**Background**

We make pool equipment on our own component lines, with our own toolroom. Pool owners want the floor brushed and vacuumed without standing over it. We need a corded robotic pool cleaner that runs on tracks, for the middle of the market. Cost matters, but so does a long service life. We plan 80,000 a year.

**Goals**

- Brush a strip at least 250 mm wide, and pass over a 50 m² floor five times in a two-hour cycle.
- Drive both ways and turn to either side on command.
- Pump 15 m³/h, as much of it as possible drawn from the floor.
- Hold back grit of 0.15 mm and larger, and store at least 3.5 litres of debris.
- Let the owner empty the debris without tools, and clear a blocked pump with one screwdriver, without opening sealed electronics.

**Constraints**

- Supply: our existing poolside unit, 24 V and 120 W, at most 5 A. Its floating cable is 13 mm thick and 12.2 m long. Its two cores also carry the commands.
- Size: at most 500 x 460 x 320 mm. Dry mass: at most 8.5 kg without cable.
- It must sink by itself, settle upright, and weigh less than 1 kg under water.
- The handle must take 150 N upward, as the robot is lifted out while it drains. The cable's entry must take the same pull.
- Chlorinated or salt water to 5 m deep, grit, and full sun on deck. Electronics to IP68.
- A 12 mm test finger must not reach the moving pump, even with the debris store open.
- Wearing parts must be replaceable without opening the electronics.

# The design

**What floods and what stays dry**

The first decision is how much of the robot to seal. A closed hull of about 310 x 310 x 170 mm displaces 16 litres, so it needs some 16 kg to sink. The limit is 8.5 kg. I therefore let the hull flood and seal one small motor unit, which holds the board, the drive motor and the pump motor. Only two rotating shafts leave it, each through an 8 x 19 x 7 twin-lip seal.

The flooded hull also serves as the suction chamber. Water enters through the floor, passes the basket from inside to outside, and reaches the pump without a duct. The price is that every seam of the covers leaks inward. Gaskets all round would stop that, but they would cost assembly time and wear each time the lid opens. The model still closes the covers on plain lands with 0.1 to 0.2 mm seams, which let in too much.

**Pump beside the basket**

A basket over the pump would give the shortest water path. The pump's housing, without its riser, tops out 214 mm above the floor and the basket is 195 mm tall: 409 mm stacked, against 320 allowed. So the pump stands in front and the basket behind it. The basket's inside is about 191 x 123 x 176 mm, plus its collar and less the inlet sleeve, or roughly 4.2 litres. Its four panels carry 110 micron polyester mesh.

A 65 W motor turns a 70 mm axial impeller directly at 3,000 rpm. With 0.2 N m it takes 0.2 x 314 = 63 W. At 15 m³/h I expect about 8 kPa, or 33 W in the water, which asks for a believable 53% efficiency. The motor hangs from a stainless dish that also carries its seal and passes its heat to the water.

**Turning with one drive motor**

Two drive motors, one per track, would steer most precisely. The second would add 585 g with its shaft, a third rotating seal and another driver. The pump already makes a strong jet, so I steer with that. A drum with one window turns above the impeller and sends the water to the rear, left or right. The side arm is about 1,500 mm² inside, so 15 m³/h runs through it at 2.8 m/s, and a jet of that speed pushes with about 12 N. It leaves by slots in the flank, whose middle lies about 70 mm ahead of the middle of the tracks, which gives 0.8 N m. But the rear roller ties both tracks to one speed, so in a turn about the robot's middle they scrub, on average 0.2 m away. Under 6.4 N, with friction of 1, they resist such a turn with about 6.4 x 0.2 = 1.3 N m. Yet 12 N against 6.4 N of grip also pushes the robot sideways, so it swings about a point further back. About the rear end of the tracks, 0.17 m behind their middle, the jet gives 12 x 0.24 = 2.9 N m against 6.4 x 0.26 = 1.7 N m. So it turns, but slides as it does. Suction under the floor will add to the grip, and from about 12 - 6.4 = 5.6 N it may hold the robot fast. Over the inlet skirt's 226 x 82 mm that is only 0.3 kPa, so the skirt must let more water in under its lips, or the jet leave by a narrower outlet.

The drum runs in a recess below and on a ring above, so the side force stays off the servo. Pressure on the window is about 19 N. At friction 0.3 and 42 mm radius that takes 0.24 N m. The jet's lift, at most 8 kPa on 4,900 mm² or 39 N, rubs on the upper collar at 11 mm radius and can add 0.13 N m. A move may thus take more than the servo's rated 0.3 N m, but stays well under its peak of 0.8.

**One torque path round the robot**

The gearmotor gives 1.8 N m at 120 rpm. Its 12-tooth pinion runs inside a 50-tooth ring in the right front wheel (right as seen from the front), which gives 7.5 N m at 28.8 rpm and 11.7 m/min. The right track turns the rear wheels and the rear brush. That roller carries the torque across to the left track, whose front wheel drives the front brush at 120 rpm, twice the speed of the rear one.

The front brush is the costly load, because its torque counts 50/12 times at the wheel. Under 6.4 N its fins can hardly drag with more than 0.24 N m. I allow 1 N m for suction and leaves, which takes 4.2 of the 7.5 N m. The rest covers travel, the rear brush and losses.

At rated torque the track pulls with 7.5 / 0.065 = 116 N, and at the motor's 4 N m peak with 257 N. The front wheels turn on hollow 27 mm stubs of the chassis, backed by a ribbed drum. I estimate that a stub leans by 1 degree per 100 N. At peak that moves the spokes about 1.7 mm at the pinion, where they clear its screw head by 2.9 mm. This needs a test.

There is no tensioner. Each track is moulded 0.7% short and stretched on. That puts about 23 N in each run, so one goes slack above 46 N of pull. If the cogs then jump on trial, a tensioner must come in.

**Weight in water**

Two foam blocks low in the flanks lighten the robot, and one under the hood also lifts its top. The gearmotor lies to the right, 585 g at 78 mm. A 0.33 kg stainless bar at 124 mm to the left answers it: 41 against 46 g·m. I estimate 0.65 kg under water, with the centre of buoyancy 7 mm above the centre of mass. That is a small righting arm, so the tank must confirm it.

**Materials and making**

At 80,000 a year nearly everything is injection moulded, with drafts and slides planned into each shape. The sunlit skin is ASA. The chassis and inner ducts are ABS. The motor unit is PP with 30% glass, which takes little water and holds its sealing faces. Wheels, gears and bushings are acetal, and tracks, brush mats and flaps are TPE. The basket is PP, which suits snap hooks.

The main exceptions are simple stock pieces: brush tubes sawn from 40 x 2 PVC tube and the ballast sawn from 316 flat bar. The pump flange is metal injection moulded in 316, and its seal seat and pilot are then bored in one set-up so that they share an axis. Motors, servo, seals, sockets and screws are bought. Both motors need their own long shafts; a stock gearmotor shaft of 22 mm would not reach the wheel.

**Cable, assembly and service**

The cable's rubber anchor sits in a keyhole at the right end of the handle recess, over two gussets. A 7 mm tail runs down to a sealed plug on the motor unit. The board takes the commands off the two cores. The leads inside lie in loops, so the pump head can stand beside the open bowl while they are plugged in.

The motor unit is closed and leak-tested before it enters the chassis. Drive pinion, side ducts, brushes, wheels, tracks and side panels follow, then the shell. Impeller, diverter and handle cover go in from above. The owner takes that last stretch backwards: two screws free the handle cover, the float lifts off, the servo unplugs, four screws free the manifold, and the impeller lies open.

**Check against the brief**

- Brushed strip: met, 280 mm.
- Coverage: not yet shown. 0.28 m x 11.7 m/min x 120 min = 393 m², nearly eight passes before time lost in turns. Five take 76 minutes; whether turns and overlap fit in the other 44 has to be timed.
- Both ways and turning: reversing met, as the driver turns the brushless gearmotor either way; turning to be tested once skirt or jet is changed, as some 6 N of suction may hold the robot fast.
- Flow: 15 m³/h to be tested. The floor's share is the weakest point. I estimate that a third or more enters by seams and openings and bypasses the basket. Soft gaskets must close the covers after all, and the openings must shrink, with small vents left at the top: 0.65 litres of trapped air would float the robot.
- Grit of 0.15 mm: missed. The mesh holds it, but the lid's skirt leaves about 0.4 mm round the basket's collar, and the bypass is not filtered at all. The basket door's sleeve also leaves about 0.3 mm round the inlet throat, so skirt and sleeve each need a soft lip, and the basket a meshed vent at its top to let out the air.
- Debris: met, about 4.2 litres.
- Emptying: met, as latch, lid, basket and its bottom door all open by hand. Clearing the pump: met, as described.
- Supply: close. Rated load takes 3.2 + 1.4 + 0.3 = 4.9 A, without the cable's voltage drop. The controller slows the pump to stay under 5 A, so the flow must be measured on the full cable. The board's 5 MHz carrier has yet to be matched to the poolside unit.
- Size: met, 440 x 412 x 286 mm. Dry mass: met, 7.5 kg.
- Weight under water and upright settling: to be tested.
- Handle, 150 N: to be tested. Shared by the six hooks under the bar's ends, it bends each 9 x 3 mm neck to about 5 MPa, but the sharing is uncertain.
- Cable entry, 150 N: to be tested.
- IP68 at 5 m: to be tested. Outside pressure at least presses the cover shut. But it puts 0.5 bar on the shaft seals, too much for a standard lip seal at 3,000 rpm, so the pump shaft needs one made for that pressure.
- Chlorine, salt and sun: to be tested. Acetal suffers in strong chlorine, so a long soak must show whether it can stay. The springs are 304 and must become 316, and the shaft seals' NBR must give way to FKM.
- Test finger: to be tested. The gaps are about 10 mm at the pump's mouth and 11.8 mm in the riser, but the bars are slender and may spread under a push. The riser needs two long bars instead of one, for gaps of (25.8 - 4.4) / 3 = 7 mm, and the motor cover must hold the feet of the mouth's bars.
- Wearing parts: met for brushes, tracks, wheels and bushings. Brush mats unwrap from their tubes in place; tracks come off behind the side panels. Missed for the two shaft seals, since taking one out opens the dry box. Each shaft needs a second seal outside the first, which can be changed while the inner one keeps the box shut; its drag has to be measured.
- Service life: not shown. Gears, bushings, tracks and seals need an endurance run in gritty water.
- Cost: not costed.

I have yet to bring these changes into the model below, and all of them hold up its release.

design.py (build123d, millimetres) builds the pieces and their assembly, and ends with product, the parts list, where each made piece names the folder of its shop programs. Its other words: bodies: what moves as one, the first standing still; joins: how the copies of a body hold; joints: a tree, each at 0 in the pose drawn; after: joints that move first; holds_by: the pair that keeps a setting, or hand, or load; stops: copies that meet at the end of a range; couples: gears, screws, belts and cables; rolls: how it runs on the floor; springs: their two ends; cables: drawn only; order: each copy with the way it comes from, and how far; show: about six seconds of the product at work; comes_out: pulls right out; along: threaded on before the wire is fixed; limbs: a latch, tab or flap that bends as part of its piece; yearly: how many are made in a year; spec: the ratings, loads, sizes and flows of such a product; aside: pushed off its place meanwhile; drives: what moves each axis. Part 1 of 4:

FILE: design.py
"""Corded twin-track pool cleaner: one drive motor, an axial pump and a servo-turned jet."""
import math
from functools import cache

from build123d import *
from build123d.topology.shape_core import SkipClean

SkipClean.clean = False  # faces stay as the features leave them

# ---- General. Front is -y. Body pieces have their origin on the floor, under the middle of the robot.
WALL = 2.6  # covers and ducts
DRAFT = 0.7
SEAM = 0.15  # gap between two covers; the hull is the pump's suction side, so they close tightly
LEAD = 0.6  # lead-in of bores, spigots and shafts
FAR = 400  # reach of cutting bodies
TAP = {2.9: (2.3, 3.3, 6.6), 3.5: (2.8, 4.0, 7.8), 4.2: (3.4, 4.7, 9.4)}  # thread-forming screw: pilot, clearance hole, boss

# ---- Skin: stations round the right half, from the nose to the tail
CREASE = [(0, -192, 139), (59, -191, 141), (118, -178, 145), (163, -138, 154), (177, -80, 171), (178, -20, 191),
          (174, 38, 211), (165, 94, 225), (135, 146, 234), (77, 179, 236), (0, 188, 235)]  # foot of the ribbed band
RIM = [(0, -178, 213), (54, -175, 214), (105, -160, 217), (143, -123, 223), (155, -74, 230), (153, -20, 240),
       (148, 32, 253), (138, 78, 266), (110, 113, 274), (60, 131, 276), (0, 136, 276)]  # top of the shell
EAVES = [(0, -181, 277), (54, -176, 273), (106, -158, 259), (144, -122, 240), (155, -74, 232)]  # lower edge of the handle cover; the lid follows RIM
BELLY = [0, 0, 0, 0.5, 1, 1.5, 2, 2, 1, 1.5, 2]  # swell of the band
FLARE = [0.17, 0.18, 0.2, 0.17, 0.1, 0.05, 0.06, 0.15, 0.28, 0.3, 0.27]  # outward lean of apron and trims
BROW_LEAN = [4, 4, 4, 8, 16, 16, 16, 16, 16, 16, 16]  # inward lean of the hood over BROW_H
BROW_H, HEM_Z = 74, 80
RIBS, RIB_DEPTH, BAND_WALL, LEDGE = 9, 1, 3.4, 9
ROOF_MIDDLE = (0, 35, 275)
ROOF_HALFWAY = [281, 279, 275, 271, 269, 268, 271, 274, 277, 277, 277]  # roof height at 0.55 of the way out to each station
EAVES_H, EAVES_R, LID_GAP, COVER_STEP = 7.5, 4, 0.6, 1.2
LAND_GAP, HOOD_GAP = 0.1, 0.2  # between the shell's ledge and the lands of lid and handle cover, and the hood's foot
APRON_EDGE = [(0, 88), (60, 89), (140, 99, 22), (150, 133, 10), (165, 142, 10), (200, 142)]  # x, z
HEM_EDGE = [(-170, 143), (-130, 142, 100), (-18, 119, 40), (125, 155, 200), (240, 160)]  # y, z: lower edge of the trims
DECK_UP, TRIM_REST_Y = 0.8, 199  # the deck lies so far above the hem
TRIM_EDGE = [(-141, 120), (-141, 152, 10), (-122, 161), (-122, 260)]  # y, z: where the trims begin
PLAQUE = [(77, 137), (57, 161)]  # x, z: the plain field over the light
LIGHT_W, LIGHT_H, LIGHT_Z = 49, 8, 109
LIGHT_DISH = (90, 13, 0.7)  # width, height and depth of the oval dish round the light
LOUVRES = [(1, -86, -17), (2, -88, -18), (3, -89, -20), (4, -89, -22), (5, -88, -25), (6, -88, -30), (7, -93, -62)]  # groove, from y, to y
GRILLE_SEAM = [(81, 266), (127, 232)]  # y, z: the band behind this line swings with the lid
GRILLE_DROP = [1] * 9 + [0.6, 0]  # its foot reaches down to the trims, as far as its swing allows
GRILLE_SLOTS = (11, 7.6, 9.8, 140, 169)  # count, width, pitch, from y, to y
COVER_SEAM = [(43, -103), (46, -80, 8), (57, -60, 10), (100, -47, 90), (170, -37)]  # x, y: rear edge of the handle cover
HAND_HOLE = [(0, -153), (52, -150, 100), (98, -131, 13), (88, -103, 16), (45, -96, 60), (0, -96)]
SCOOP = [(229, 42, -160), (232, 60, -143), (238, 73, -131), (247, 81, -119), (258, 85, -107), (272, 88, -98), (292, 90, -93)]  # z, half width, rear y
SCOOP_BORDER = 4.2  # the ribs end in a plain border round the handle recess
GROMMET_AT, GROMMET_TAB, GROMMET_D, GROMMET_FLANGE = (62, -147, 228), (42, 79, -130), 14, 25
GUSSETS_X, GROMMET_TAIL = (45.2, 76.1), 18  # under the tab
CABLE_D, TAIL_D = 13, 7
SHELL_LUGS = [(159.6, -104, -119, 153), (166, 0, 16, 180), (160, 60, 76, 187)]  # inner x, screw y, hook y, z
COVER_SCREW = (133, -22, 240)  # under the lid
HOOD_END, HOOD_SCREWS = -84, [(109, -136, 254.5), (108, -96, 252)]
HOOD_HOOKS = [(20, -168.6, 213.2), (87, -158, 215.8), (94, -155.1, 216.3), (101, -151.5, 217)]  # x, and y, z of the shell's ledge; three under each end of the handle bar
HOOK_NECK, HOOK_TOE, LEDGE_GUSSETS = 9, 7, (83.5, 90.5, 97.5, 104.5)

# ---- Lid, latch and lid duct
HINGE, HINGE_X, HINGE_PIN = (176, 211), 71.5, 5  # y, z
LID_OPEN, EYE_R, NECK_R, HEEL_R, LEG_ANGLE, STOP_ARM = 100, 5.5, (27, 47), 6, 238, 14  # swan necks and their stop pins
LID_FRONT, LATCH_FRONT, LATCH_HALF, LATCH_TOP = -77.5, -96, 42, 279.5
LATCH_PIVOT, LATCH_LIFT, CHEEK_X = (-72.5, 270.5), 10.5, 34.5
LATCH_RIBS = (-27, -9, 9, 27)
POCKET_Z, POCKET_END, KEEPER_Y, LATCH_SPRING_Y = 260, -60.4, -73.5, -64
GRILLE_SCREWS, GRILLE_LUG_Z = [(92, 106), (36, 118)], 271.2
DUCT_Z, DUCT_SCREWS, DUCT_POST_Z = 232, [(76, 0), (80, 70)], 256
DUCT_PLAN, DUCT_SKIRT = [(56, -60.2, 3), (58, 176)], 4.5  # the skirt goes round the basket's collar

# ---- Tracks and wheels
FRONT_TEETH, REAR_TEETH, TRACK_TEETH, TRACK_RIBS = 40, 20, 96, 48
FRONT_R, TRACK_T, TREAD, COG_H = 63, 3.5, 3, 5
TRACK_X, TRACK_W, SIPE = 160, 39, (0.7, 0.4)  # two sipes of this width and depth lie between two ribs
TRACK_SHORT = 1.7  # the loop is moulded so much short at each end, and stretched on by 0.7%
FRONT_PITCH_R = FRONT_R + TRACK_T / 2  # the band bends about its middle: track and both wheels have one pitch there
REAR_PITCH_R = FRONT_PITCH_R * REAR_TEETH / FRONT_TEETH
PITCH, REAR_R = 2 * math.pi * FRONT_PITCH_R / FRONT_TEETH, REAR_PITCH_R - TRACK_T / 2
STRAIGHTS = TRACK_TEETH * PITCH - math.pi * (FRONT_PITCH_R + REAR_PITCH_R)
CENTRES = (STRAIGHTS + math.sqrt(STRAIGHTS**2 - 8 * (FRONT_R - REAR_R) ** 2)) / 4
TILT = math.degrees(math.asin((FRONT_R - REAR_R) / CENTRES))
RUN = CENTRES * math.cos(math.radians(TILT))
FRONT = (-150.5, FRONT_R + TRACK_T + TREAD)  # y, z of the axes
REAR = (FRONT[0] + RUN, REAR_R + TRACK_T + TREAD)
MODULE, RING_TEETH, PINION_TEETH, SHIFT, BACKLASH = 2, 50, 12, 0.4, 0.15
MESH = MODULE * (RING_TEETH - PINION_TEETH) / 2
DRIVE_ANGLE, BRUSH_ANGLE = 30, 238  # where the pinions stand in the rings
DRIVE, BRUSH = [(FRONT[0] + MESH * math.cos(math.radians(a)), FRONT[1] + MESH * math.sin(math.radians(a))) for a in (DRIVE_ANGLE, BRUSH_ANGLE)]
PINION_X, PINION_W, DRIVE_BUSH_D, DRIVE_SQUARE = 161, 14, 19.5, 6
STUB_D, STUB_END, FRONT_BUSH_D, PLAY = 27, 190, 32, 0.3
STUB_RINGS, STUB_RIBS_END, STUB_RIBS = (22.8, 47), 171, ((-75, -40, -3), (63, 105, 150, 195))  # ribbed drum behind the front wheel, clear of both pinions
REAR_JOURNAL, REAR_BUSH_D, REAR_BOSS_END, HEX_AF, HEX_FROM, HEX_TO = 24, 31, 165.6, 19, 168, 186
PANEL_X, PANEL_POSTS, PANEL_CLIPS, SOCKET_END = 199.6, [(92, 28), (240, 17)], [(95, -1), (262, 1)], 172

# ---- Brushes
BRUSH_L, BRUSH_R, CORE_D, CORE_WALL = 280, 37.6, 40, 2  # the fins press on the floor by 0.4, and are drawn unbent
FIN_ROWS, FINS, FIN_T, FIN_SLIT, CHEVRON = 16, 20, 1.8, 1.6, 1.3
KEY_W, KEY_L, FLANGE_T, CATCH_HOLE = 6, 6, 2, 16
MAT_T, MAT_SEAM, MAT_TABS, TAB_L = 2, 1.4, (-100, -50, 0, 50, 100), 20  # the mat's seam lies between two rows of fins
FLOOD_D, FLOOD_R = 3.2, 13.9  # holes through which the brush tubes flood and drain
BRUSH_JOURNAL, BRUSH_BUSH_D, BRUSH_SHAFT, BRUSH_SQUARE = 14, 18, 11, 9
HOLDER_X, HOLDER_R, HOLDER_SCREW, HOLDER_HOLE, PIER_TOP = 143.8, 11.7, 16.3, 3.4, 66

# ---- Chassis
TUB_WALL, FLOOR_Z, SIDE_X, WING_X, WING_RIM, WING_ROOT = 3, 16, 155, 152, 158.5, -149.3
TUB_PLAN = [(100, -183, 70), (138, WING_ROOT), (SIDE_X + 8, WING_ROOT), (SIDE_X + 8, 129), (127, 167, 30)]  # its front corners stand right behind the wheels' stubs
TUB_TOP = [(-220, 146), (-144, 146), (-130, 158.5), (-22, 158.5), (-10, 200), (100, 200), (125, 161.5), (200, 165)]  # y, z
HOOD_R, DRAIN_Y, TUB_RIB_PITCH, CHIN_X, CHIN_AT = 39.5, 137, 7, 127, (-166, 100)
INLET_Y, INLET_L, INLET_W, THROAT_Z = 48, 140, 25, 48
SKIRT_STUDS, SKIRT_ROW = (-105, -63, -21, 21, 63, 105), 34
DRAIN_STUDS, DRAIN_STUD_Z = (-54, -18, 18, 54), 49
SPRINGS_AT, SPRING_D, SPRING_Z, SPRING_GRIP = [(x, INLET_Y + y) for x in (-84, 84) for y in (-52, 52)], 14, 21, 0.4
BASKET_SAG = 0.5  # the springs' pegs end so far under the basket, and seat it against the suction
WALL_RIBS_Y = (-99, -84)  # inside the side walls, behind the front wheels
POCKET = (-22, 48, 19, 73, 124)  # y0, y1, z0, z1, inner x
POCKET_SCREWS, POCKET_COVER_X = [(-29, 46), (55, 46)], 161
BALLAST, BALLAST_AT, BALLAST_HOLES = (70, 30, 20), (-124, 93, 30), 44  # across from the gearmotor, which it balances
BALLAST_SCREWS = [(BALLAST_AT[0], BALLAST_AT[1] + s * BALLAST_HOLES / 2) for s in (-1, 1)]
TOP_FLOAT_Z, TOP_FLOAT_PLAN = 224, [(104, -120, 8), (120, -98, 8), (120, -48, 6), (58, -48, 4), (58, -66)]  # it rights the robot as it sinks
UNIT_LEGS, LEG_Z = [(x, y) for x in (-62, 58) for y in (-110, -74)], 45

# ---- Motor unit
PUMP_Y, BOWL_X, BOWL_R, BOWL_Z, BOWL_FILLET, BOWL_RIM, BOX_WALL = -98, (-56, 49), 48, 60, 24, 125, 3.4
RIM_R, RIM_T, COVER_TOP, RIM_SEAL_R, RIM_CORD = 55, 5.5, 134, 49.5, 3.5
CLIPS_X, CLIP_L, BEAD, CLIP_BARB, CLIP_GRIP = (-31.5, -3.5, 24.5), 20, 0.9, 0.4, 0.04
RIM_SCREW_R, RIM_SCREWS_X, END_SCREW_ANGLE = 56.5, (-53, 46), 20
BARREL_D, BARREL_BORE, BARREL_END, CAP_EAR, EAR_ANGLE = 54, 45, 132, 29.5, 100
CAP_CORD, CAP_GLAND_D, CAP_GLAND_L, NOSE_D = 2.5, 48.4, 4, 24.2  # the cord is squeezed by a quarter; the cap's nose pilots in the chassis wall
GEARMOTOR_D, GEARMOTOR_L, GEARMOTOR_FACE, GEARMOTOR_PCD = 42, 93, 125, 30
PUMP_MOTOR_D, PUMP_MOTOR_L, PUMP_PCD = 57, 59, 38
SHAFT_D, SEAL_D, SEAL_T, PILOT_D = 8, 19, 7, 16  # twin-lip seal 8 x 19 x 7
FLANGE_D, DISH_D, DISH_T = 66, 52, 2.6
SOCKET_AT, SERVO_SOCKET_AT, PORT_D = (66, -123), (-66, -123), 12  # M12 x 1.5 sockets and lamp
PORT_CORD, PORT_GROOVE = 1.5, (8, 1.1)  # O-ring under each of their flanges; radius and depth of its groove
BOARD_Z, BOARD_T, BOARD_R, BOARD_EDGE = 86, 1.6, 41, 25
BOARD_HOLES = [(20, -35), (20, 35), (-35, 0)]

# ---- Pump and jets, measured from the pump's axis
IMPELLER_D, IMPELLER_Z, IMPELLER_H, BLADES, BLADE_WRAP, SHAFT_END_D, SHAFT_END_SQUARE = 70, 155, 12, 3, 100, 6, 5
BLADE_ROOT_R, BLADE_ROOT_T, BLADE_TIP_T = 5, 3.2, 1.5  # the blades taper from the hub to the tip
BLADE_LEAD = 31  # 0.2 N m and about 8 kPa at 3000 rpm and 15 m3/h
SHROUD_Z, SHROUD_FOOT, MANIFOLD_Z, MANIFOLD_TOP, GUARD_BARS = 153, 144.5, 168.6, 214, 20
SHROUD_LEGS, MANIFOLD_EARS = [(36, -35), (57, 11)], [(47, -20), (60, 52)]
DRUM_R, DRUM_TOP, DRUM_WINDOW, CHAMBER_R, JET_TURN = 41.7, 208.6, 58, 45, 90
DRUM_SEAT, DRUM_PLAY, DRUM_JOURNAL = 2.4, 0.7, 19  # its foot runs in a recess of the shroud, its collar on a ring under the manifold's roof
ARM = (-12, 29, 76)  # from y, to y, end x
RISER = (52, 38, 69)  # half width, from y, to y
SOCKET_X, BARB_X, DUCT_CUT = 64, 70, 158.9
SERVO, SERVO_AXIS, SERVO_CAP_T, SPLINE_D, SPLINE_Z = (40.5, 20.5, 26), 10, 1.8, 6, 205.6  # 25-tooth servo spline
SERVO_ENDS = (SERVO_AXIS - SERVO[0] / 2, SERVO_AXIS + SERVO[0] / 2)

# ---- Basket, measured from the middle of its bottom edge
BASKET_Z, BASKET_L, BASKET_W, BASKET_H, BASKET_RIB, BASKET_WALL, COLLAR = 36.6, 208, 140, 178, 6, 2.2, (184, 116)
WINDOW_Z, WINDOW_H, LONG_WINDOW, SHORT_WINDOW, PANEL_T, MESH_T, MESH_INSET = 93, 146, 170, 106, 5, 0.3, 4.5
BAIL_Z, DOOR_HINGE, DOOR_OPEN, CATCH_Z = 184.2, (74.5, 6), 100, 14.5
SLEEVE_H, FLAP_STUDS, FLAP_ROW, GUIDE_PLAY = 36, (-60, -20, 20, 60), 11, 0.8
LONG_CELLS, SHORT_CELLS, PANEL_BORDER, SEAT_W, HOOK_W, HOOK_BARB = 4, 3, 5.6, 3.5, 6, 1.4
HOOK_SPAN, HOOK_POST, HOOK_T, HOOK_NOSE, HOOK_BACK = 26, 3.5, 1.5, 4, 0.1  # each barb stands on a bridge, which bends as it snaps in
BAR_RIB_T, BAR_RIB_H = 2.4, 7  # ribs behind the bars of the filter panels


# ======================================================================== sketch and feature helpers
def shape(points):
    """A sketch from corners (u, v) or (u, v, radius)."""
    corners = [Vector(p[0], p[1]) for p in points]
    ends, edges = [], []
    for k, (p, c) in enumerate(zip(points, corners)):
        a, b = (corners[k - 1] - c).normalized(), (corners[(k + 1) % len(corners)] - c).normalized()
        if len(p) > 2 and p[2]:
            half = math.radians(a.get_angle(b)) / 2
            back = p[2] / math.tan(half)
            edges.append(Edge.make_three_point_arc(c + a * back, c + (a + b).normalized() * (p[2] / math.sin(half) - p[2]), c + b * back))
            ends.append((c + a * back, c + b * back))
        else:
            ends.append((c, c))
    edges += [Edge.make_line(ends[k - 1][1], e[0]) for k, e in enumerate(ends) if (ends[k - 1][1] - e[0]).length > 1e-6]
    return Face(Wire(edges))


def both(half):
    """A symmetric outline from its right half."""
    return [*half, *[(-p[0], *p[1:]) for p in reversed(half) if p[0]]]


def rect(u0, u1, v0, v1, r=0):
    return shape([(u0, v0, r), (u1, v0, r), (u1, v1, r), (u0, v1, r)])


def disc(d, u=0, v=0):
    return Face(Wire.make_circle(d / 2, Plane((u, v, 0))))


def polar(r, angle, u=0, v=0):
    return u + r * math.cos(math.radians(angle)), v + r * math.sin(math.radians(angle))


def teardrop(a, ra, b, rb):
    """The outline round two circles."""
    way, lean = math.degrees(math.atan2(b[1] - a[1], b[0] - a[0])), math.degrees(math.acos((ra - rb) / math.dist(a, b)))
    p = [polar(ra, way + t, *a) for t in (lean, 180, -lean)] + [polar(rb, way + t, *b) for t in (-lean, 0, lean)]
    return Face(Wire([Edge.make_three_point_arc(*p[:3]), Edge.make_line(p[2], p[3]), Edge.make_three_point_arc(*p[3:]), Edge.make_line(p[5], p[0])]))


def prism(sketch, axis, start, end, draft=DRAFT):
    """The sketch drawn out along X (sketch in y, z), Y (x, z) or Z (x, y). It narrows toward end by the draft."""
    plane = {"X": Plane.YZ.offset(start), "Y": Plane.XZ.offset(-start), "Z": Plane.XY.offset(start)}[axis]
    way = Vector(*(float(axis == n) for n in "XYZ")) * (end - start)
    solid = Solid.extrude(plane * sketch, way)
    sides = [f for f in solid.faces() if abs(f.normal_at().dot(way.normalized())) < 0.5]
    return solid.draft(sides, Plane(plane.origin, z_dir=way), draft) if draft else solid


def peg(d, axis, start, end, u=0, v=0, draft=DRAFT):
    """A round boss or core pin, d across at start."""
    at = {"X": (start, u, v), "Y": (u, start, v), "Z": (u, v, start)}[axis]
    plane = Plane(at, z_dir=Vector(*(float(axis == n) for n in "XYZ")) * (end - start))
    length = abs(end - start)
    return Solid.make_cone(d / 2, d / 2 - length * math.tan(math.radians(draft)), length, plane) if draft else Solid.make_cylinder(d / 2, length, plane)


def lead_in(d, axis, mouth, way, u=0, v=0):
    """The countersink of a bore d whose mouth looks along way (1 or -1)."""
    return peg(d + 2 * LEAD + 1, axis, mouth + way / 2, mouth - way * (LEAD + 0.5), u, v, 45)


def chamfer_ring(d, end, way):
    """What the lead-in takes from a spigot d on Z whose end looks along way."""
    return turned([(d / 2 - LEAD - 0.5, end + way / 2), (d / 2 + 0.5, end + way / 2), (d / 2 + 0.5, end - way * (LEAD + 0.5))])


def slab(x0, x1, y0, y1, z0, z1):
    return Solid.make_box(abs(x1 - x0), abs(y1 - y0), abs(z1 - z0), Plane((min(x0, x1), min(y0, y1), min(z0, z1))))


def turned(profile):
    """A profile of (radius, z) revolved about Z."""
    return Solid.revolve(Plane.XZ * shape(profile), 360, Axis.Z)


def pair(*solids):
    """The solids and their mirror images on the left side."""
    return [*solids, *(s.mirror(Plane.YZ) for s in solids)]


def around(solid, count, start=0):
    return [solid.rotate(Axis.Z, start + 360 * k / count) for k in range(count)]


def common(a, b):
    found = a.intersect(b)
    return Compound([s for part in (found if isinstance(found, list) else [found]) for s in part.solids()])


def within(body, *solids):
    """What lies inside the body, of solids that don't touch each other."""
    return [s for tool in solids for s in common(body, tool).solids()]


def cut(*solids):
    add(list(solids), mode=Mode.SUBTRACT, clean=False)


def join(*solids):
    add(list(solids), clean=False)


def keep(solid):
    add(solid, mode=Mode.INTERSECT, clean=False)


# ======================================================================== the skin
def outward(k):
    """Level unit normal of the body at station k."""
    before, after = (Vector(*CREASE[abs(i) if i < 11 else 9][:2]) for i in (k - 1, k + 1))
    run = Vector(1, 0) if k == 0 else Vector(-1, 0) if k == 10 else (after - before).normalized()
    return Vector(run.Y, -run.X)


STATIONS = range(len(CREASE))
UP = Vector(0, 0, 1)


def band(t, out=0.0):
    """Stations of the ribbed band, t ribs above the crease and out from its surface. Above RIBS it is the hood."""
    points = []
    for k in STATIONS:
        low, high = (Vector(CREASE[k]), Vector(RIM[k])) if t <= RIBS else (Vector(RIM[k]), Vector(RIM[k]) - outward(k) * BROW_LEAN[k] + UP * BROW_H)
        f, rise = t / RIBS - (t > RIBS), high - low
        normal = (outward(k) * rise.Z - UP * rise.dot(outward(k))).normalized()
        points.append(low + rise * f + normal * (out + 4 * f * (1 - f) * BELLY[k] * (t <= RIBS)))
    return points


def skirt(drop=None, out=0.0):
    """Stations of apron and trims, drop below the crease, or at the foot."""
    return [Vector(p) + (outward(k) * FLARE[k] - UP) * (p[2] - HEM_Z if drop is None else drop) + outward(k) * out for k, p in enumerate(CREASE)]


def shifted(points, out=0.0, up=0.0, z=None):
    return [p + outward(k) * out + UP * (up if z is None else z - p.Z) for k, p in enumerate(points)]


def roof(s, up=0.0, out=0.0):
    """Stations of the top of lid and handle cover, s of the way from the middle to the edge."""
    middle, points = Vector(ROOF_MIDDLE), []
    for k in STATIONS:
        edge = (Vector(EAVES[k]) if k < len(EAVES) else Vector(RIM[k]) + UP * LID_GAP) + UP * EAVES_H - middle
        cubic = (edge.Z - (ROOF_HALFWAY[k] - middle.Z) / 0.55**2) / 0.45
        rise = ((edge.Z - cubic) * s * s + cubic * s**3) * (s > 0.05)
        points.append(middle + Vector(edge.X, edge.Y) * s + outward(k) * out * s + UP * (rise + up))
    return points


def slopes(points):
    """Tangents of the smooth, closed and symmetric curve through stations."""
    loop = [tuple(p) for p in points] + [(-p.X, p.Y, p.Z) for p in points[-2:0:-1]]
    weights = [(n, -3 * (math.sqrt(3) - 2) ** n) for n in range(1, 10)]
    return [Vector(*(sum(w * (loop[(k + n) % len(loop)][i] - loop[k - n][i]) for n, w in weights) for i in range(3))) for k in STATIONS]


def arcs(points, breaks=(0, 10)):
    """That curve as splines from break to break, on the right and then on the left."""
    ways, flip = slopes(points), lambda v, s: Vector(s * v.X, v.Y, v.Z)
    return [Edge.make_spline([flip(p, s) for p in points[a:b + 1]], [flip(ways[a], s), flip(ways[b], s)], parameters=list(range(b - a + 1)), scale=False) for s in (1, -1) for a, b in zip(breaks, breaks[1:])]


def flank(points, y):
    """The point of that curve that lies at y on the right side."""
    k = max(i for i in STATIONS if points[i].Y <= y)
    (a, b), (p, q), t = points[k:k + 2], slopes(points)[k:k + 2], 0.5
    for _ in range(8):
        at = a * ((1 + 2 * t) * (1 - t) ** 2) + p * (t * (1 - t) ** 2) + b * (t * t * (3 - 2 * t)) + q * (t * t * (t - 1))
        t += (y - at.Y) / (b.Y - a.Y)
    return at


def strips(rows, breaks=(0, 10)):
    rings = [arcs(r, breaks) for r in rows]
    return [Face.make_surface_from_curves(a, b) for low, high in zip(rings, rings[1:]) for a, b in zip(low, high)]


def sewn(faces):
    return Solid(Shell(faces)).fix()


def hoop(*rows, breaks=(0, 3, 6, 10)):
    """A ring-shaped wall whose section runs through the rows of stations."""
    return sewn(strips([*rows, rows[0]], breaks))


def plug(*rows):
    """A full body through rows of stations; the first and the last are level."""
    return sewn([*strips(rows), Face(Wire(arcs(rows[0]))), Face(Wire(arcs(rows[-1])))])


def dome(up, out=0.0, reach=1.0):
    """The roof as a smooth sheet."""
    rings = [arcs(roof(0.04 + (reach - 0.04) * k / 4, up, out)) for k in range(5)]
    halves = [Shell.make_loft([Wire([r[side]]) for r in rings]) for side in (0, 1)]
    return [Face(Wire(rings[0])), *(f for h in halves for f in h.faces())]


@cache
def crown(top=0.0):
    """Lid and handle cover as one full body with a rounded edge."""
    edge = [roof(1, top - EAVES_R * (1 - math.cos(a)) - 0.5 * math.sin(a), EAVES_R * (math.sin(a) - 1) - 0.15) for a in (k * math.pi / 8 for k in range(5))]
    return sewn([*dome(top, -EAVES_R - 0.15), *strips([*edge, roof(1, -EAVES_H)]), *dome(-EAVES_H)])


@cache
def under_roof(depth, inset):
    """The room that lies depth under the roof and inset from its edge."""
    edge = roof(1, -depth, -inset)
    foot = shifted(edge, 2, z=HEM_Z)
    return sewn([*dome(-depth, -inset), *strips([edge, shifted(edge, 0.4, -EAVES_H), foot]), Face(Wire(arcs(foot)))])


@cache
def roof_level(depth):
    """All that lies depth or more under the roof, to well beyond its edge."""
    edge = roof(1.12, -depth)
    return sewn([*dome(-depth, reach=1.12), *strips([edge, shifted(edge, z=HEM_Z)]), Face(Wire(arcs(shifted(edge, z=HEM_Z))))])


def grooves(first, last, side=0.12):
    """Rows of stations for the grooves between the ribs; side is the share of a pitch that each flank takes."""
    a, b = 0.18 - side / 2, 0.18 + side / 2
    return [band(k + f, -deep) for k in range(first, last) for f, deep in ((a, 0), (b, RIB_DEPTH), (1 - b, RIB_DEPTH), (1 - a, 0))]


def band_inside():
    """From the rim's ledge down the inside of the band."""
    top = band(RIBS)
    return [top, shifted(top, -LEDGE), shifted(top, -LEDGE - 0.05, -WALL), *(band(t, -BAND_WALL) for t in (RIBS - 0.25, 6, 3))]


def land(high, inner):
    """A level strip under the edge of lid and handle cover, which shuts on the shell's ledge."""
    top = band(RIBS)
    return hoop(shifted(top, -0.7, LAND_GAP), shifted(top, high / 60 - 0.7, high), shifted(top, -inner, high), shifted(top, high / 60 - inner, LAND_GAP), breaks=(0, 10))


def scoop(wall=0.0):
    """The hand's way under the handle bar."""
    grow = wall * 0.85
    return Solid.make_loft([Plane.XY.offset(z - wall) * shape(both([(half + 3 + grow, -230), (half - 1 + grow, rear + grow, half * 0.42 + grow)])).outer_wire() for z, half, rear in SCOOP])


def behind_grille_seam(gap):
    (y0, z0), (y1, z1) = GRILLE_SEAM
    dy, dz = y1 - y0, z1 - z0
    return prism(shape([(y0 - dy + gap, z0 - dz + gap), (y1 + dy / 2 + gap, z1 + dz / 2 + gap), (FAR, z1 + dz / 2), (FAR, z0 - dz)]), "X", -FAR, FAR, 0)


def cover_plan(gap, notch=True):
    """All that lies in front of the seam between handle cover and lid, with the notch for the latch."""
    seam = [(x - gap * (k < 3), y + gap, *r) for k, (x, y, *r) in enumerate(COVER_SEAM)]
    return shape(both([*seam[0 if notch else 1:], (seam[-1][0], -230)]))


# ======================================================================== shell, trims, hood and handle cover
def louvres():
    """The slots of the right jet."""
    slots = []
    for k, y0, y1 in LOUVRES:
        low, high = [[flank(band(k + f, -RIB_DEPTH), y0 + (y1 - y0) * i / 2) for i in range(3)] for f in (0.27, 0.73)]
        slots.append(prism(shape([(p.Y, p.Z) for p in low + high[::-1]]), "X", min(p.X for p in high) - 9, 190, 0))
    return slots


def light_slot(fit=0.0):
    return prism(rect(-LIGHT_W / 2 - fit, LIGHT_W / 2 + fit, LIGHT_Z - LIGHT_H / 2 - fit, LIGHT_Z + LIGHT_H / 2 + fit, 3.5), "Y", -210, -190, 0)


def light_dish():
    """A shallow oval round the light, which follows the apron's curve."""
    width, height, deep = LIGHT_DISH
    oval = Face(Wire(Edge.make_ellipse(width / 2, height / 2, Plane((0, LIGHT_Z, 0)))))
    return prism(oval, "Y", -210, -185, 0).cut(inside_skirt(deep))


def lug_holes():
    return [s for x, screw, hook, z in SHELL_LUGS for s in (peg(TAP[3.5][1], "X", x - 1, x + 4, screw, z, 0), peg(7.4, "X", x + 2.5, x + 4, screw, z, 0), slab(x - 1, x + 4, hook - 4.2, hook + 4.2, z - 2, z + 1.2))]


def behind_trim_edge(gap):
    return prism(shape([*[(y + gap, *rest) for y, *rest in TRIM_EDGE], (FAR, TRIM_EDGE[-1][1]), (FAR, 40), (TRIM_EDGE[0][0] + gap, 40)]), "X", -FAR, FAR, 0)


def grommet_tab(gap=0.0, start=190, end=262, draft=0):
    x0, x1, rear = GROMMET_TAB
    return prism(rect(x0 - gap, x1 + gap, -215, rear + gap, 16 + max(gap, 0)), "Z", start, end, draft)


@cache
def inside_band(depth):
    """All that lies depth or more under the surface of band and hood."""
    rows = [band(t, -depth) for t in (0, 3, 6, RIBS)] + [band(2 * RIBS, -depth)]
    return plug(shifted(rows[0], z=HEM_Z), *rows, shifted(rows[-1], z=370))


@cache
def ledge_room():
    """All that lies above the middle of the ledge, or inside a cone that runs from its edge down to the band."""
    top = band(RIBS)
    edge, low = shifted(top, 0.6 - LEDGE, -WALL / 2), band(RIBS - 2, -BAND_WALL + 0.6)
    return plug(shifted(low, z=HEM_Z), low, edge, shifted(top, 3, -WALL / 2), shifted(top, 3, z=320))


def make_shell():
    with BuildPart() as shell:
        add(hoop(skirt(), band(0), band(1), band(2), *grooves(2, RIBS), *band_inside(), skirt(1, -3), skirt(None, -3)), clean=False)
        (x0, z0), (x1, z1) = PLAQUE
        plaque = prism(shape(both([(x0, z0), (x1, z1)])), "Y", -220, -150, 0)
        cut(*(hoop(band(k + 0.24, -RIB_DEPTH), band(k + 0.76, -RIB_DEPTH), band(k + 0.94, 0.5), band(k + 0.06, 0.5)).cut(plaque) for k in (0, 1)))  # the two lowest grooves
        cut(common(hoop(skirt(0.6, 3), skirt(0.6, -6), shifted(skirt(None, -6), up=-3), shifted(skirt(None, 3), up=-3)), behind_trim_edge(0)))  # room for the trims
        cut(prism(shape(both([*APRON_EDGE, (APRON_EDGE[-1][0], 60)])), "Y", -220, TRIM_EDGE[0][0] + 2, 0))  # wheel arches
        cut(behind_grille_seam(0))
        cut(light_dish())
        cut(light_slot(), *pair(*louvres()))
        # the tab that carries the cable grommet; the ledge is left out under it
        cut(common(inside_band(BAND_WALL + 0.05), grommet_tab(0.5)))
        gx, gy, gz = GROMMET_AT
        back = band(RIBS + 4, -BAND_WALL + 0.6)
        tab = hoop(band(RIBS - 0.1, -1.5), band(RIBS + 0.03, -0.1), *grooves(RIBS, RIBS + 4), back, shifted(back, -0.25, -24), band(RIBS - 0.1, -BAND_WALL - 0.15))
        join(common(tab, grommet_tab()).cut(scoop()))
        shelf = common(inside_band(2), common(grommet_tab(-0.05), slab(0, 100, -200, -100, gz - WALL, gz)))
        join(shelf.cut(peg(GROMMET_D, "Z", gz - 5, gz + 1, gx, gy, 0), slab(gx - GROMMET_D / 2 + 0.6, gx + GROMMET_D / 2 - 0.6, gy, gy + 20, gz - 5, gz + 1)))  # keyhole, open to the rear
        brace = prism(shape([(-190, gz - 1), (gy + 5, gz - 1), (gy + 4.8, gz - 7), (-190, gz - 38)]), "X", 0, 100, 0)
        join(*within(inside_band(2), *(common(brace, prism(rect(x - 1.2, x + 1.2, -195, gy + 9), "Z", gz, gz - 40, 0.5)) for x in GUSSETS_X)))  # gussets, which take the pull of the cable
        # lugs for the chassis screws and the trims' hooks; bosses for the handle cover
        lugs = [prism(rect(x - 0.4, x + 3.4, min(a, b) - 8, max(a, b) + 8), "Z", z + 48, z - 6, 0.5) for x, a, b, z in SHELL_LUGS]
        x, y, z = COVER_SCREW
        boss = peg(TAP[3.5][2] + 0.4, "Z", z, z - 13, x, y).fuse(prism(rect(x, 160, y - 1.7, y + 1.7), "Z", z - 1.5, z - 10))
        join(*pair(*within(inside_band(2), *lugs, boss)))
        x0, y0, _, z0 = SHELL_LUGS[0]
        fence = prism(rect(x0 + 1, 180, y0 + 4.9, y0 + 7.3), "Z", z0 + 46, z0 + 12.4, 0.5)  # shuts the side duct's mouth off behind the lug
        knees = [common(prism(rect(u - 1.3, u + 1.3, -180, -140), "Z", 220, 198, 0.5), inside_band(2).cut(ledge_room())) for u in LEDGE_GUSSETS]  # they back the ledge between the handle's hooks
        join(*pair(common(inside_band(2), fence), *knees))
        cut(*pair(*lug_holes(), peg(TAP[3.5][0] + 0.1, "Z", z + 1, z - 14, x, y, 0.5)))
    return shell.part


def trim_hooks():
    """Snap arms of the right trim, with the shoulders that rest on the shell's lugs."""
    hooks = []
    for x, _, y, z in SHELL_LUGS:
        arm = shape([(186, z - 1.1), (x - 3.4, z - 0.7), (x - 3.4, z + 0.1), (x - 0.8, z + 1.9), (x - 0.1, z + 1.9), (x - 0.1, z + 1), (x + 3.5, z + 1), (x + 4.6, z + 1.95), (186, z + 2.2)])
        hooks += [common(prism(arm, "Y", y - 4, y + 4, 0), prism(rect(y - 4, y + 4, z - 5, z + 5), "X", 187, x - 4, 1.5)), *(prism(rect(y + s * 7 - 1.4, y + s * 7 + 1.4, z - 4, z + 2.6), "X", 186, x + 3.35, 1.5) for s in (-1, 1))]
    return hooks


@cache
def inside_skirt(depth):
    return plug(skirt(None, -depth), skirt(0, -depth), shifted(skirt(0, -depth), z=260))


@cache
def right_trim():
    with BuildPart() as trim:
        add(hoop(skirt(0.6 + SEAM), skirt(), skirt(None, -WALL), skirt(0.6 + SEAM, -WALL)), clean=False)
        keep(common(behind_trim_edge(SEAM), prism(shape([*HEM_EDGE, (HEM_EDGE[-1][0], 280), (HEM_EDGE[0][0], 280)]), "X", SEAM / 2, 200, 0)))
        (y0, z0, _), (y1, z1) = HEM_EDGE[-2:]
        deck = lambda y: (y, z0 + (z1 - z0) * (y - y0) / (y1 - y0) + DECK_UP + WALL + 0.3)
        rest = prism(shape([deck(TRIM_REST_Y), deck(215), (215, z1 + 5.6), (TRIM_REST_Y, z1 + 5.4)]), "X", 80, 3, 0.55)  # the tail lies on the deck
        join(*(common(inside_skirt(1.2), s) for s in [*trim_hooks(), rest]))
    return trim.part


def make_right_trim():
    return right_trim()


def make_left_trim():
    with BuildPart() as trim:
        add(mirror(right_trim(), Plane.YZ, mode=Mode.PRIVATE), clean=False)
    return trim.part


def light_face():
    """The apron's outside at the light, with Z pointing out."""
    return Plane((0, CREASE[0][1] - FLARE[0] * (CREASE[0][2] - LIGHT_Z), LIGHT_Z), x_dir=(1, 0, 0), z_dir=(0, -1, FLARE[0]))


def make_light_window():
    with BuildPart() as window:
        add(common(light_slot(0.02), light_face() * slab(-40, 40, -20, 20, -3.6, -LIGHT_DISH[2])))
        join(light_face() * prism(rect(-LIGHT_W / 2 - 3, LIGHT_W / 2 + 3, -7, 7, 3), "Z", -3.15, -4.5, 0))  # flange behind the apron
    return window.part


def make_grommet():
    """The cable's anchor."""
    r, rim = GROMMET_D / 2, GROMMET_FLANGE / 2
    with BuildPart() as grommet:
        with BuildSketch(Plane.XZ):
            Polygon((TAIL_D / 2, 4), (rim - 1.5, 4), (rim, 2.5), (rim, 0), (r, 0), (r, -WALL), (rim - 0.5, -WALL), (rim - 0.5, -WALL - 3), (r, -WALL - 4.5), (TAIL_D / 2 + 1.2, -GROMMET_TAIL), (TAIL_D / 2, -GROMMET_TAIL), align=None)
        revolve(axis=Axis.Z)
        join(prism(rect(0.7 - r, r - 0.7, -WALL, 0), "Y", TAIL_D / 2 + 1, GROMMET_TAB[2] - GROMMET_AT[1] - 1, 0))  # tongue that fills the keyhole
    return grommet.part


def hand_hole(grow=0.0):
    return shape(both([(x + grow * (x > 70), y + grow * (1 if y > -120 else -1), *[v + grow for v in r]) for x, y, *r in HAND_HOLE[1:-1]]))


def hand_way():
    """The scoop, less the bar that crosses it."""
    bar = slab(-120, 120, -240, -125, 240, 310).cut(prism(hand_hole(0.8), "Z", 300, 230, 0)).cut(roof_level(EAVES_H + 4.3))
    return scoop().cut(bar)


def finger_pocket(wall=0.0):
    half = LATCH_HALF + 1 + wall
    return prism(shape(both([(half - 3, POCKET_Z - wall, 5 + wall), (half + 0.5, 284)])), "Y", -112, POCKET_END + (0 if wall == WALL else 6), 0)


def hood_notches():
    return [prism(rect(y - 14, y + 0.8, z - WALL - 0.4, z + 0.35, 0.7), "X", x - 2.4, x + 2.4, 0) for x, y, z in HOOD_HOOKS]


def make_hood():
    foot = RIBS * (1 + HOOD_GAP / BROW_H)
    with BuildPart() as hood:
        add(hoop(band(foot), *grooves(RIBS, 2 * RIBS), band(2 * RIBS), shifted(band(2 * RIBS), -BAND_WALL), shifted(band(foot), -BAND_WALL)), clean=False)
        keep(slab(-200, 200, -220, HOOD_END, 200, 320))
        deck = prism(shape(both([(122, -200), (122, -85), (47, -85), (47, POCKET_END - 0.05)])), "Z", 230, 300, 0).cut(roof_level(EAVES_H + 0.2 + WALL))
        curb = grommet_tab(WALL + 0.4, 247, GROMMET_AT[2] - WALL, 0.5)  # round the shell's tab
        cups = [peg(12, "Z", z + 14, z - WALL, x, y) for x, y, z in HOOD_SCREWS]
        ribs = [prism(rect(x - 1.9, x + 1.9, y - 12, y + HOOK_NECK + 1.2), "Z", z + 45, z + 0.3, 0.5) for x, y, z in HOOD_HOOKS]
        toes = [prism(rect(x - 1.5, x + 1.5, y - 2.8, y + HOOK_NECK + 0.8), "Z", z + 0.5, z - WALL - HOOK_TOE, 0.5) for x, y, z in HOOD_HOOKS]
        join(common(inside_band(2.2), scoop(WALL).fuse(deck, curb, finger_pocket(WALL), *pair(*cups, *ribs, *toes))))
        border = hoop(band(RIBS + 1, 0.15), band(2 * RIBS - 0.1, 0.15), band(2 * RIBS - 0.1, -1.6), band(RIBS + 1, -1.6))
        join(common(border, scoop(SCOOP_BORDER)))
        keep(roof_level(EAVES_H + LAND_GAP))
        cut(hand_way())
        cut(finger_pocket(), grommet_tab(SEAM + 0.45, draft=0.5), slab(-7.4, 7.4, LATCH_SPRING_Y - 5.4, POCKET_END + 1, 250, 270))
        fence = prism(rect(LATCH_HALF + 1.5, LATCH_HALF + 4.1, -92, POCKET_END - 0.2), "Z", 262, 281, 0.5)  # shuts the finger pocket off from the pump's side
        join(*pair(common(fence, roof_level(WALL + 0.5)).cut(roof_level(EAVES_H + 1.5))))
        cut(*pair(*hood_notches(), slab(CHEEK_X - 0.4, CHEEK_X + 3.5, KEEPER_Y - 9, KEEPER_Y, POCKET_Z - 5, POCKET_Z + 6)))
        cut(*pair(*(s for x, y, z in HOOD_SCREWS for s in (peg(7.9, "Z", z + 20, z, x, y), peg(TAP[2.9][1], "Z", z + 1, z - 5, x, y, 0)))))
    return hood.part


def make_handle_cover():
    x, y, z = COVER_SCREW
    with BuildPart() as cover:
        add(crown(COVER_STEP), clean=False)
        cut(under_roof(WALL - COVER_STEP + 0.4, 3.2).cut(prism(hand_hole(3.4), "Z", 310, 255, 0.5)))  # hollow, with a collar round the hand hole
        lip = prism(cover_plan(1), "Z", 240, 300, 0).cut(prism(cover_plan(-3.5), "Z", 230, 310, 0))
        join(common(common(under_roof(-COVER_STEP - 1.3, 6), lip), slab(-200, 200, -94, 0, 200, 300)).cut(under_roof(0.6, 2.6)))  # raised lip along the lid
        join(common(land(6, 2.2), slab(-200, 200, HOOD_END + SEAM, 0, 200, 300)))
        keep(prism(cover_plan(0), "Z", 220, 300, 0))
        cut(prism(hand_hole(0.6), "Z", 300, 255, 1.5), prism(rect(-4.5, 4.5, -176, -172.5, 1.5), "Z", 295, 270, 0))  # hand hole, air vent
        bosses = [peg(TAP[2.9][2] + 0.6, "Z", zs + 25, zs, xs, ys) for xs, ys, zs in HOOD_SCREWS]
        (x0, y0, _), (x1, y1) = COVER_SEAM[-2:]
        stand = Plane((x, y0 + (y1 - y0) * (x - x0) / (x1 - x0), z), x_dir=(x1 - x0, y1 - y0, 0)) * prism(shape([(-3.2, 0), (0.15, 0), (-0.15, 22), (-3.5, 22)]), "X", -7, 7, 0)
        join(*pair(*(common(roof_level(0.2), s) for s in [*bosses, stand]), prism(rect(x - 6.5, x + 6.5, y - 21.8, y + 6, 1), "Z", z, z + WALL)))
        cut(*pair(peg(TAP[3.5][1], "Z", z - 1, z + 4, x, y, 0), *(peg(TAP[2.9][0] + 0.1, "Z", zs - 1, zs + 8, xs, ys, 0.6) for xs, ys, zs in HOOD_SCREWS)))
    return cover.part


# ======================================================================== lid
def latch_pin_hole(d):
    return peg(d, "X", CHEEK_X - 7, CHEEK_X + 5, *LATCH_PIVOT, 0)


def lid_pilots():
    """They end 2.2 or more under the lid's face."""
    return [*(peg(TAP[2.9][0], "Z", GRILLE_LUG_Z - 1, GRILLE_LUG_Z + 7.2, x, y, 0) for x, y in GRILLE_SCREWS),
            *within(roof_level(2.2), *(peg(TAP[3.5][0] + 0.1, "Z", DUCT_POST_Z - 1, 285, x, y, 0.5) for x, y in DUCT_SCREWS))]


def make_lid():
    py, pz = LATCH_PIVOT
    with BuildPart() as lid:
        add(crown(), clean=False)
        cut(under_roof(WALL + 0.2, 3.2))
        join(*pair(*within(roof_level(-0.5), *(prism(rect(x - 0.6, x + 0.6, LID_FRONT - 2, -57), "Z", 277.2, 290, 0) for x in LATCH_RIBS[2:]))))  # grip lines
        join(common(land(2, 2.8), slab(-200, 200, -50, 200, 200, 300)))
        cut(prism(cover_plan(SEAM + 0.05), "Z", 220, 300, 0), slab(-60, 60, -130, LID_FRONT, 250, 300))
        bosses = [peg(TAP[2.9][2] + 0.5, "Z", 290, GRILLE_LUG_Z, x, y) for x, y in GRILLE_SCREWS] + [peg(TAP[3.5][2] + 0.5, "Z", 285, DUCT_POST_Z, x, y) for x, y in DUCT_SCREWS]
        ear = prism(rect(CHEEK_X - 5, CHEEK_X - 0.2, py - 4.2, py + 4.2), "Z", 283, pz - 4, 0.5)
        rest = prism(rect(-5, 5, LATCH_SPRING_Y - 1, LATCH_SPRING_Y + 1), "Z", 283, LATCH_TOP - 4.5)  # the latch's tail rests here
        join(*pair(*within(roof_level(1.4), *bosses, ear)), common(roof_level(1.4), rest))
        cut(*pair(latch_pin_hole(2.95), *lid_pilots()))
    return lid.part


def grille_slots():
    """The rear outlet."""
    count, width, pitch, y0, y1 = GRILLE_SLOTS
    return [Solid.make_loft([Plane.XY.offset(z) * rect(x - w, x + w, y0 - e, y1 + e).outer_wire() for z, w, e in ((238, width / 2 - 0.3, -2), (278, width / 2 + 0.4, 2))], ruled=True)
            for x in (pitch * (k - (count - 1) / 2) for k in range(count))]


STOP_PIN = polar(EYE_R + HINGE_PIN / 2, LEG_ANGLE - LID_OPEN - 90, *polar(STOP_ARM, LEG_ANGLE - LID_OPEN, *HINGE))


def hinge_arm_width(more=0):
    return prism(rect(HINGE_X - 2.8, HINGE_X + 2.8 + more, 100, 200), "Z", 276, 160, 0.5)


def hinge_arm():
    """A swan neck that reaches round the trim's edge. Its straight leg meets the stop pin."""
    (y, z), (inner, outer), at = HINGE, NECK_R, lambda r, angle: polar(r, angle, *HINGE)
    eye, toe = [at(EYE_R, LEG_ANGLE + a) for a in (117, 194, 270)], at(outer, LEG_ANGLE + 34)
    turn = LEG_ANGLE - math.degrees(math.asin((EYE_R + HEEL_R) / (inner - HEEL_R)))
    heel = [polar(HEEL_R, a, *at(inner - HEEL_R, turn)) for a in (LEG_ANGLE + 90, (LEG_ANGLE + 90 + turn) / 2, turn)]  # the round between leg and neck
    top = [at(inner, 115.5), (y + 6, z + 24.8), (y + 6, 275), (y - outer - 0.6, 275), at(outer, 180)]
    neck = Face(Wire([Edge.make_three_point_arc(top[-1], at(outer, 220), toe), Edge.make_line(toe, eye[0]), Edge.make_three_point_arc(*eye), Edge.make_line(eye[2], heel[0]),
                      Edge.make_three_point_arc(*heel), Edge.make_three_point_arc(heel[2], at(inner, 170), top[0]), *Wire.make_polygon(top, close=False).edges()]))
    return common(prism(neck, "X", HINGE_X - 3, HINGE_X + 3, 0), hinge_arm_width())


def grille_foot(t, out):
    return [p - UP * drop for p, drop in zip(band(t, out), GRILLE_DROP)]

def make_lid_grille():
    with BuildPart() as grille:
        add(hoop(grille_foot(0.24, -RIB_DEPTH), *grooves(0, RIBS, 0.26)[2:], *band_inside(), shifted(grille_foot(0.26, -RIB_DEPTH), -4.5, 1.3)), clean=False)
        keep(behind_grille_seam(SEAM))
        lugs = [prism(rect(x - 5, x + 5, y - 5, y + 8, 2), "Z", GRILLE_LUG_Z, GRILLE_LUG_Z - 2.8).fuse(prism(rect(x - 5.2, x + 5.2, y + 4.4, y + 20), "Z", GRILLE_LUG_Z + 2.6, GRILLE_LUG_Z - 0.2))
                for x, y in GRILLE_SCREWS]  # cranked down, for the length of the lid's bosses
        join(*pair(*(common(inside_band(2), s) for s in lugs), hinge_arm().cut(slab(0, 100, 100, 200, 230, 280).cut(inside_band(1.25)))))
        cut(*grille_slots(), *pair(peg(HINGE_PIN + PLAY, "X", HINGE_X - 4, HINGE_X + 4, *HINGE, 0), *(peg(TAP[2.9][1], "Z", GRILLE_LUG_Z - 4, GRILLE_LUG_Z + 1, x, y, 0) for x, y in GRILLE_SCREWS)))
    return grille.part


def duct_floor(up):
    """All that lies above the duct's floor, which rises to the grille."""
    return prism(shape([(-90, DUCT_Z + up), (140 - up / 4, DUCT_Z + up), (190, DUCT_Z + 22 + up * 1.1), (190, 300), (-90, 300)]), "X", -130, 130, 0)


def make_lid_duct():
    half, y0, y1 = RISER
    inner = [(x - WALL - 0.4, y + (WALL + 0.4) * (k == 0) + 5 * (k == 1), *[v - 2 for v in r]) for k, (x, y, *r) in enumerate(DUCT_PLAN)]
    with BuildPart() as duct:
        add(prism(shape(both(DUCT_PLAN)), "Z", DUCT_Z - 1, 285, 0.5))
        keep(duct_floor(0))
        join(prism(rect(-BASKET_L / 2 + 2, BASKET_L / 2 - 2, INLET_Y - BASKET_W / 2 + 2, INLET_Y + BASKET_W / 2 - 2, 8), "Z", DUCT_Z, DUCT_Z + WALL))  # shuts the basket
        x, y = COLLAR[0] / 2 + 0.2, COLLAR[1] / 2 + 0.2  # the skirt is flared in front, where it swings past the collar
        join(prism(rect(-x - 2.2, x + 2.2, INLET_Y - y - 2.6, INLET_Y + y + 2.2, 10), "Z", DUCT_Z + 1, DUCT_Z - DUCT_SKIRT)
             .cut(Solid.make_loft([Plane.XY.offset(DUCT_Z - down) * rect(-x - down / 30, x + down / 30, INLET_Y - y - down / 7, INLET_Y + y + down / 30, 8).outer_wire() for down in (6, -2)], ruled=True)))
        cut(common(prism(shape(both(inner)), "Z", 290, DUCT_Z - 2, 0.5), duct_floor(WALL)))
        cut(slab(-70, 70, -70, 123, 255, 300).cut(under_roof(WALL + 0.2 + SEAM, 3.2)))  # up to the lid
        cut(slab(-70, 70, 124, 200, 225, 300).cut(inside_band(BAND_WALL + 0.3)), slab(-70, 70, 121.5, 200, 272, 300))  # out to the grille
        join(*pair(*(peg(14, "Z", DUCT_Z + 1, DUCT_POST_Z, x, y) for x, y in DUCT_SCREWS)))
        join(prism(rect(-7, 7, LATCH_SPRING_Y - 5, DUCT_PLAN[0][1] + 1.5), "Z", POCKET_Z - WALL, POCKET_Z), peg(4, "Z", POCKET_Z - 1, POCKET_Z + 3, 0, LATCH_SPRING_Y))  # seat of the latch spring
        cut(prism(rect(-half + WALL, half - WALL, PUMP_Y + y0 + 4, PUMP_Y + y1 - WALL, 3), "Z", DUCT_Z - 1, DUCT_Z + 4, 0),
            *pair(*(s for x, y in DUCT_SCREWS for s in (peg(9.4, "Z", DUCT_Z - 1, DUCT_POST_Z - WALL, x, y), peg(TAP[3.5][1], "Z", DUCT_POST_Z - 4, DUCT_POST_Z + 1, x, y, 0)))))
    return duct.part


def latch_top(down):
    arch = Wire([Edge.make_three_point_arc((-60, LATCH_TOP - 5.5 - down), (0, LATCH_TOP - down), (60, LATCH_TOP - 5.5 - down)), *Wire.make_polygon([(60, LATCH_TOP - 5.5 - down), (60, 240), (-60, 240), (-60, LATCH_TOP - 5.5 - down)], close=False).edges()])
    return prism(Face(arch), "Y", -120, -40, 0)


def cheek_width(more=0):
    return prism(rect(CHEEK_X, CHEEK_X + 3.1 + more, -110, -50), "Z", LATCH_TOP, 245, 0.6)


def make_latch():
    py, pz = LATCH_PIVOT
    hook_z, edge = POCKET_Z - WALL - 0.3, LID_FRONT - 1.6
    with BuildPart() as latch:
        add(prism(shape(both([(LATCH_HALF - 0.5, LATCH_FRONT, 2), (LATCH_HALF + 1, edge)])), "Z", LATCH_TOP - 7, LATCH_TOP + 1))
        keep(latch_top(0))
        cut(common(latch_top(WALL), prism(rect(-50, 50, LATCH_FRONT + WALL, -70), "Z", 265, 285)), common(latch_top(4.6), slab(-50, 50, -100, -80, 265, 285)))
        cheek = shape([(LATCH_FRONT + 2, LATCH_TOP - 4), (edge, LATCH_TOP - 4), (edge, pz + 3.4), (py + 3.6, pz + 3.4, 3), (py + 3.6, pz - 3.6, 3), (KEEPER_Y - 0.7, pz - 5), (KEEPER_Y - 0.7, hook_z), (KEEPER_Y + 1.5, hook_z),
                       (KEEPER_Y + 1.5, hook_z - 1), (KEEPER_Y - 1.5, hook_z - 5), (KEEPER_Y - 5, hook_z - 5), (KEEPER_Y - 6.5, POCKET_Z + 2), (LATCH_FRONT + 4, POCKET_Z + 5, 2)])
        join(*pair(common(prism(cheek, "X", CHEEK_X - 1, CHEEK_X + 4, 0), cheek_width())))
        tail = shape([(edge - 3, LATCH_TOP - 1.8), (edge, LATCH_TOP - 1.8), (edge + 0.1, LATCH_TOP - 4.5), (LATCH_SPRING_Y + 3.4, LATCH_TOP - 4.5), (LATCH_SPRING_Y + 3.4, LATCH_TOP - 7), (edge - 2.9, LATCH_TOP - 7)])
        join(prism(tail, "X", -7, 7, 0), peg(4, "Z", LATCH_TOP - 6, LATCH_TOP - 10, 0, LATCH_SPRING_Y))
        join(*(common(latch_top(-0.6), prism(rect(x - 0.7, x + 0.7, LATCH_FRONT + 4, edge - 0.6), "Z", LATCH_TOP - 2, LATCH_TOP + 1, 0)) for x in LATCH_RIBS))
        cut(*pair(latch_pin_hole(3 + PLAY)))
    return latch.part


# ======================================================================== chassis
def tub_body(inset):
    """The tub as a full body, inset from its outside: a plan with draft, less the two brush hoods."""
    plan = [(x - inset * 0.6, y + math.copysign(inset, -y) * (1 if r else 0.8), *[v - inset for v in r]) for x, y, *r in TUB_PLAN]
    body = prism(shape(both([(x + 1, y + math.copysign(1, y), *r) for x, y, *r in plan])), "Z", 215, FLOOR_Z + inset, 0.5)
    r, (by, bz) = HOOD_R + inset, BRUSH
    nose = polar(r, 100, by, bz)
    front = Wire([Edge.make_three_point_arc(polar(r, 1, by, bz), polar(r, 50, by, bz), nose), *Wire.make_polygon([nose, (-200, nose[1] + 8), (-200, 0), (by + r + 0.6, 0), polar(r, 1, by, bz)], close=False).edges()])
    rear = shape([(DRAIN_Y - inset - 0.16, 0), (DRAIN_Y - inset + 0.46, 62 + inset * 0.55, 14 + inset), (200, 99 + inset * 1.15), (200, 0)])
    sides = slab(-SIDE_X, SIDE_X, -220, 220, 0, 230) if not inset else prism(rect(inset * 0.7 - SIDE_X, SIDE_X - inset * 0.7, -220, 220), "Z", 216, 0, 0.5 * inset / TUB_WALL)
    return common(body, sides).cut(prism(Face(front), "X", -200, 200, 0), prism(rear, "X", -200, 200, 0))


def beyond_wing():
    """All outside the inner face of the right wing, which has draft up and down from the front axle."""
    return prism(shape([(WING_X + 0.6, 0), (WING_X, FRONT[1] - 2), (WING_X + 1.7, 260), (260, 260), (260, 0)]), "Y", -260, 260, 0)


def under_deck(up):
    """All that lies under the deck, which closes the gap between tub and trims."""
    rows = [(-230, 1.2), (-140, -0.8), (140, -0.8), (230, 1.2)]  # x, and by how much the deck thins there
    lean = 1 if up < WALL / 2 else -1 if up > WALL / 2 else 0
    return Solid.make_loft([Plane.YZ.offset(x) * shape([*[(y, z + DECK_UP + up + lift * lean / 2, *r) for y, z, *r in HEM_EDGE], (HEM_EDGE[-1][0], -20), (HEM_EDGE[0][0], -20)]).outer_wire() for x, lift in rows], ruled=True)


def over_chin(down):
    """All that lies above the chin's rim and between its two end walls, grown by down."""
    (y0, z0), (y1, z1), half = CHIN_AT, TUB_TOP[1], CHIN_X - WALL + down
    side = shape([(-260, z0 - down), (y0 + down * 0.65, z0 - down), (y1 + down * 1.1, z1 + 0.5), (y1 + down * 1.1, 250), (-260, 250)])
    return common(prism(side, "X", -200, 200, 0), prism(rect(-half - 1, half + 1, -270, 0), "Z", 255, 90, 0.5))


def on_panel(u, v=0):
    """y, z of a point that lies u along and v across the line between the wheel axes."""
    return polar(v, 90 - TILT, *polar(u, -TILT, *FRONT))


def tub_ribs():
    """Upright ribs on the right half of the tub's outside: on the chin, the flank and the tail."""
    plan, ribs = prism(shape(both(TUB_PLAN)), "Z", 0, 1, 0), []
    deck = lambda y: next(z0 + (z1 - z0) * (y - y0) / (y1 - y0) for (y0, z0, *_), (y1, z1, *_) in zip(HEM_EDGE, HEM_EDGE[1:]) if y <= y1) + 2
    for y in range(-5, 134, TUB_RIB_PITCH):
        low = FRONT[1] + (FRONT_R - 3) / math.cos(math.radians(2 * TILT)) - (y - FRONT[0]) * math.tan(math.radians(2 * TILT))
        ribs.append(prism(rect(y - 2, y + 2, low, deck(y)), "X", SIDE_X - 0.5, SIDE_X + 1.8, 15))
    for x in range(TUB_RIB_PITCH // 2 + 1, 150, TUB_RIB_PITCH):
        front, rear = sorted(plan.find_intersection_points(Axis((x, 0, 0.5), (0, 1, 0))), key=lambda hit: hit[0].Y)
        for (spot, normal), low, top in [(rear, 82, deck(rear[0].Y))] + [(front, 78, 140)] * (x < 136):
            ribs.append(Plane((spot.X, spot.Y, 0), x_dir=normal) * prism(shape([(-2, -2.6), (2.4, -1.7), (2.4, 1.7), (-2, 2.6)]), "Z", top, low, 0.5))
    return ribs


def side_holes():
    """What the side cores leave open in the right wall."""
    y0, y1, z0, z1, inner = POCKET
    holes = [prism(rect(y0, y1, z0, z1, 4), "X", SIDE_X + 0.5, inner)]
    holes += [peg(TAP[3.5][0] + 0.1, "X", POCKET_COVER_X + 1, 150, y, z, 0.5) for y, z in POCKET_SCREWS]
    holes += [peg(TAP[3.5][0] + 0.1, "X", x + 1, 150, y, z, 0.5) for x, y, _, z in SHELL_LUGS]
    holes += [prism(shape([on_panel(u + way * a, b) for a, b in ((-2.6, -5.5), (1.3, -5.5), (1.3, 5.5), (-2.6, 5.5))]), "X", 149, SIDE_X + 1, 0) for u, way in PANEL_CLIPS]
    return [*holes, *(peg(HINGE_PIN - 0.05, "X", HINGE_X - 9, HINGE_X + 9, *at, 0) for at in (HINGE, STOP_PIN))]


def drive_hole():
    """The seat of the drive cap's nose."""
    return peg(NOSE_D - 0.02, "X", WING_RIM + 1, 149, *DRIVE, 0.5)


def basket_guide(x, y, angle, length, top):
    """A rib that starts at x, y and leads away from the basket; its top slopes toward it."""
    lead_in = prism(shape([(-1, 0), (-1, top - 12), (6, top + 1), (length + 1, top + 1), (length + 1, 0)]), "Y", -2, 2, 0)
    return Pos(x, y) * Rot(0, 0, angle) * common(prism(rect(0, length, -1.4, 1.4), "Z", FLOOR_Z + TUB_WALL - 1, top, 0.5), lead_in)
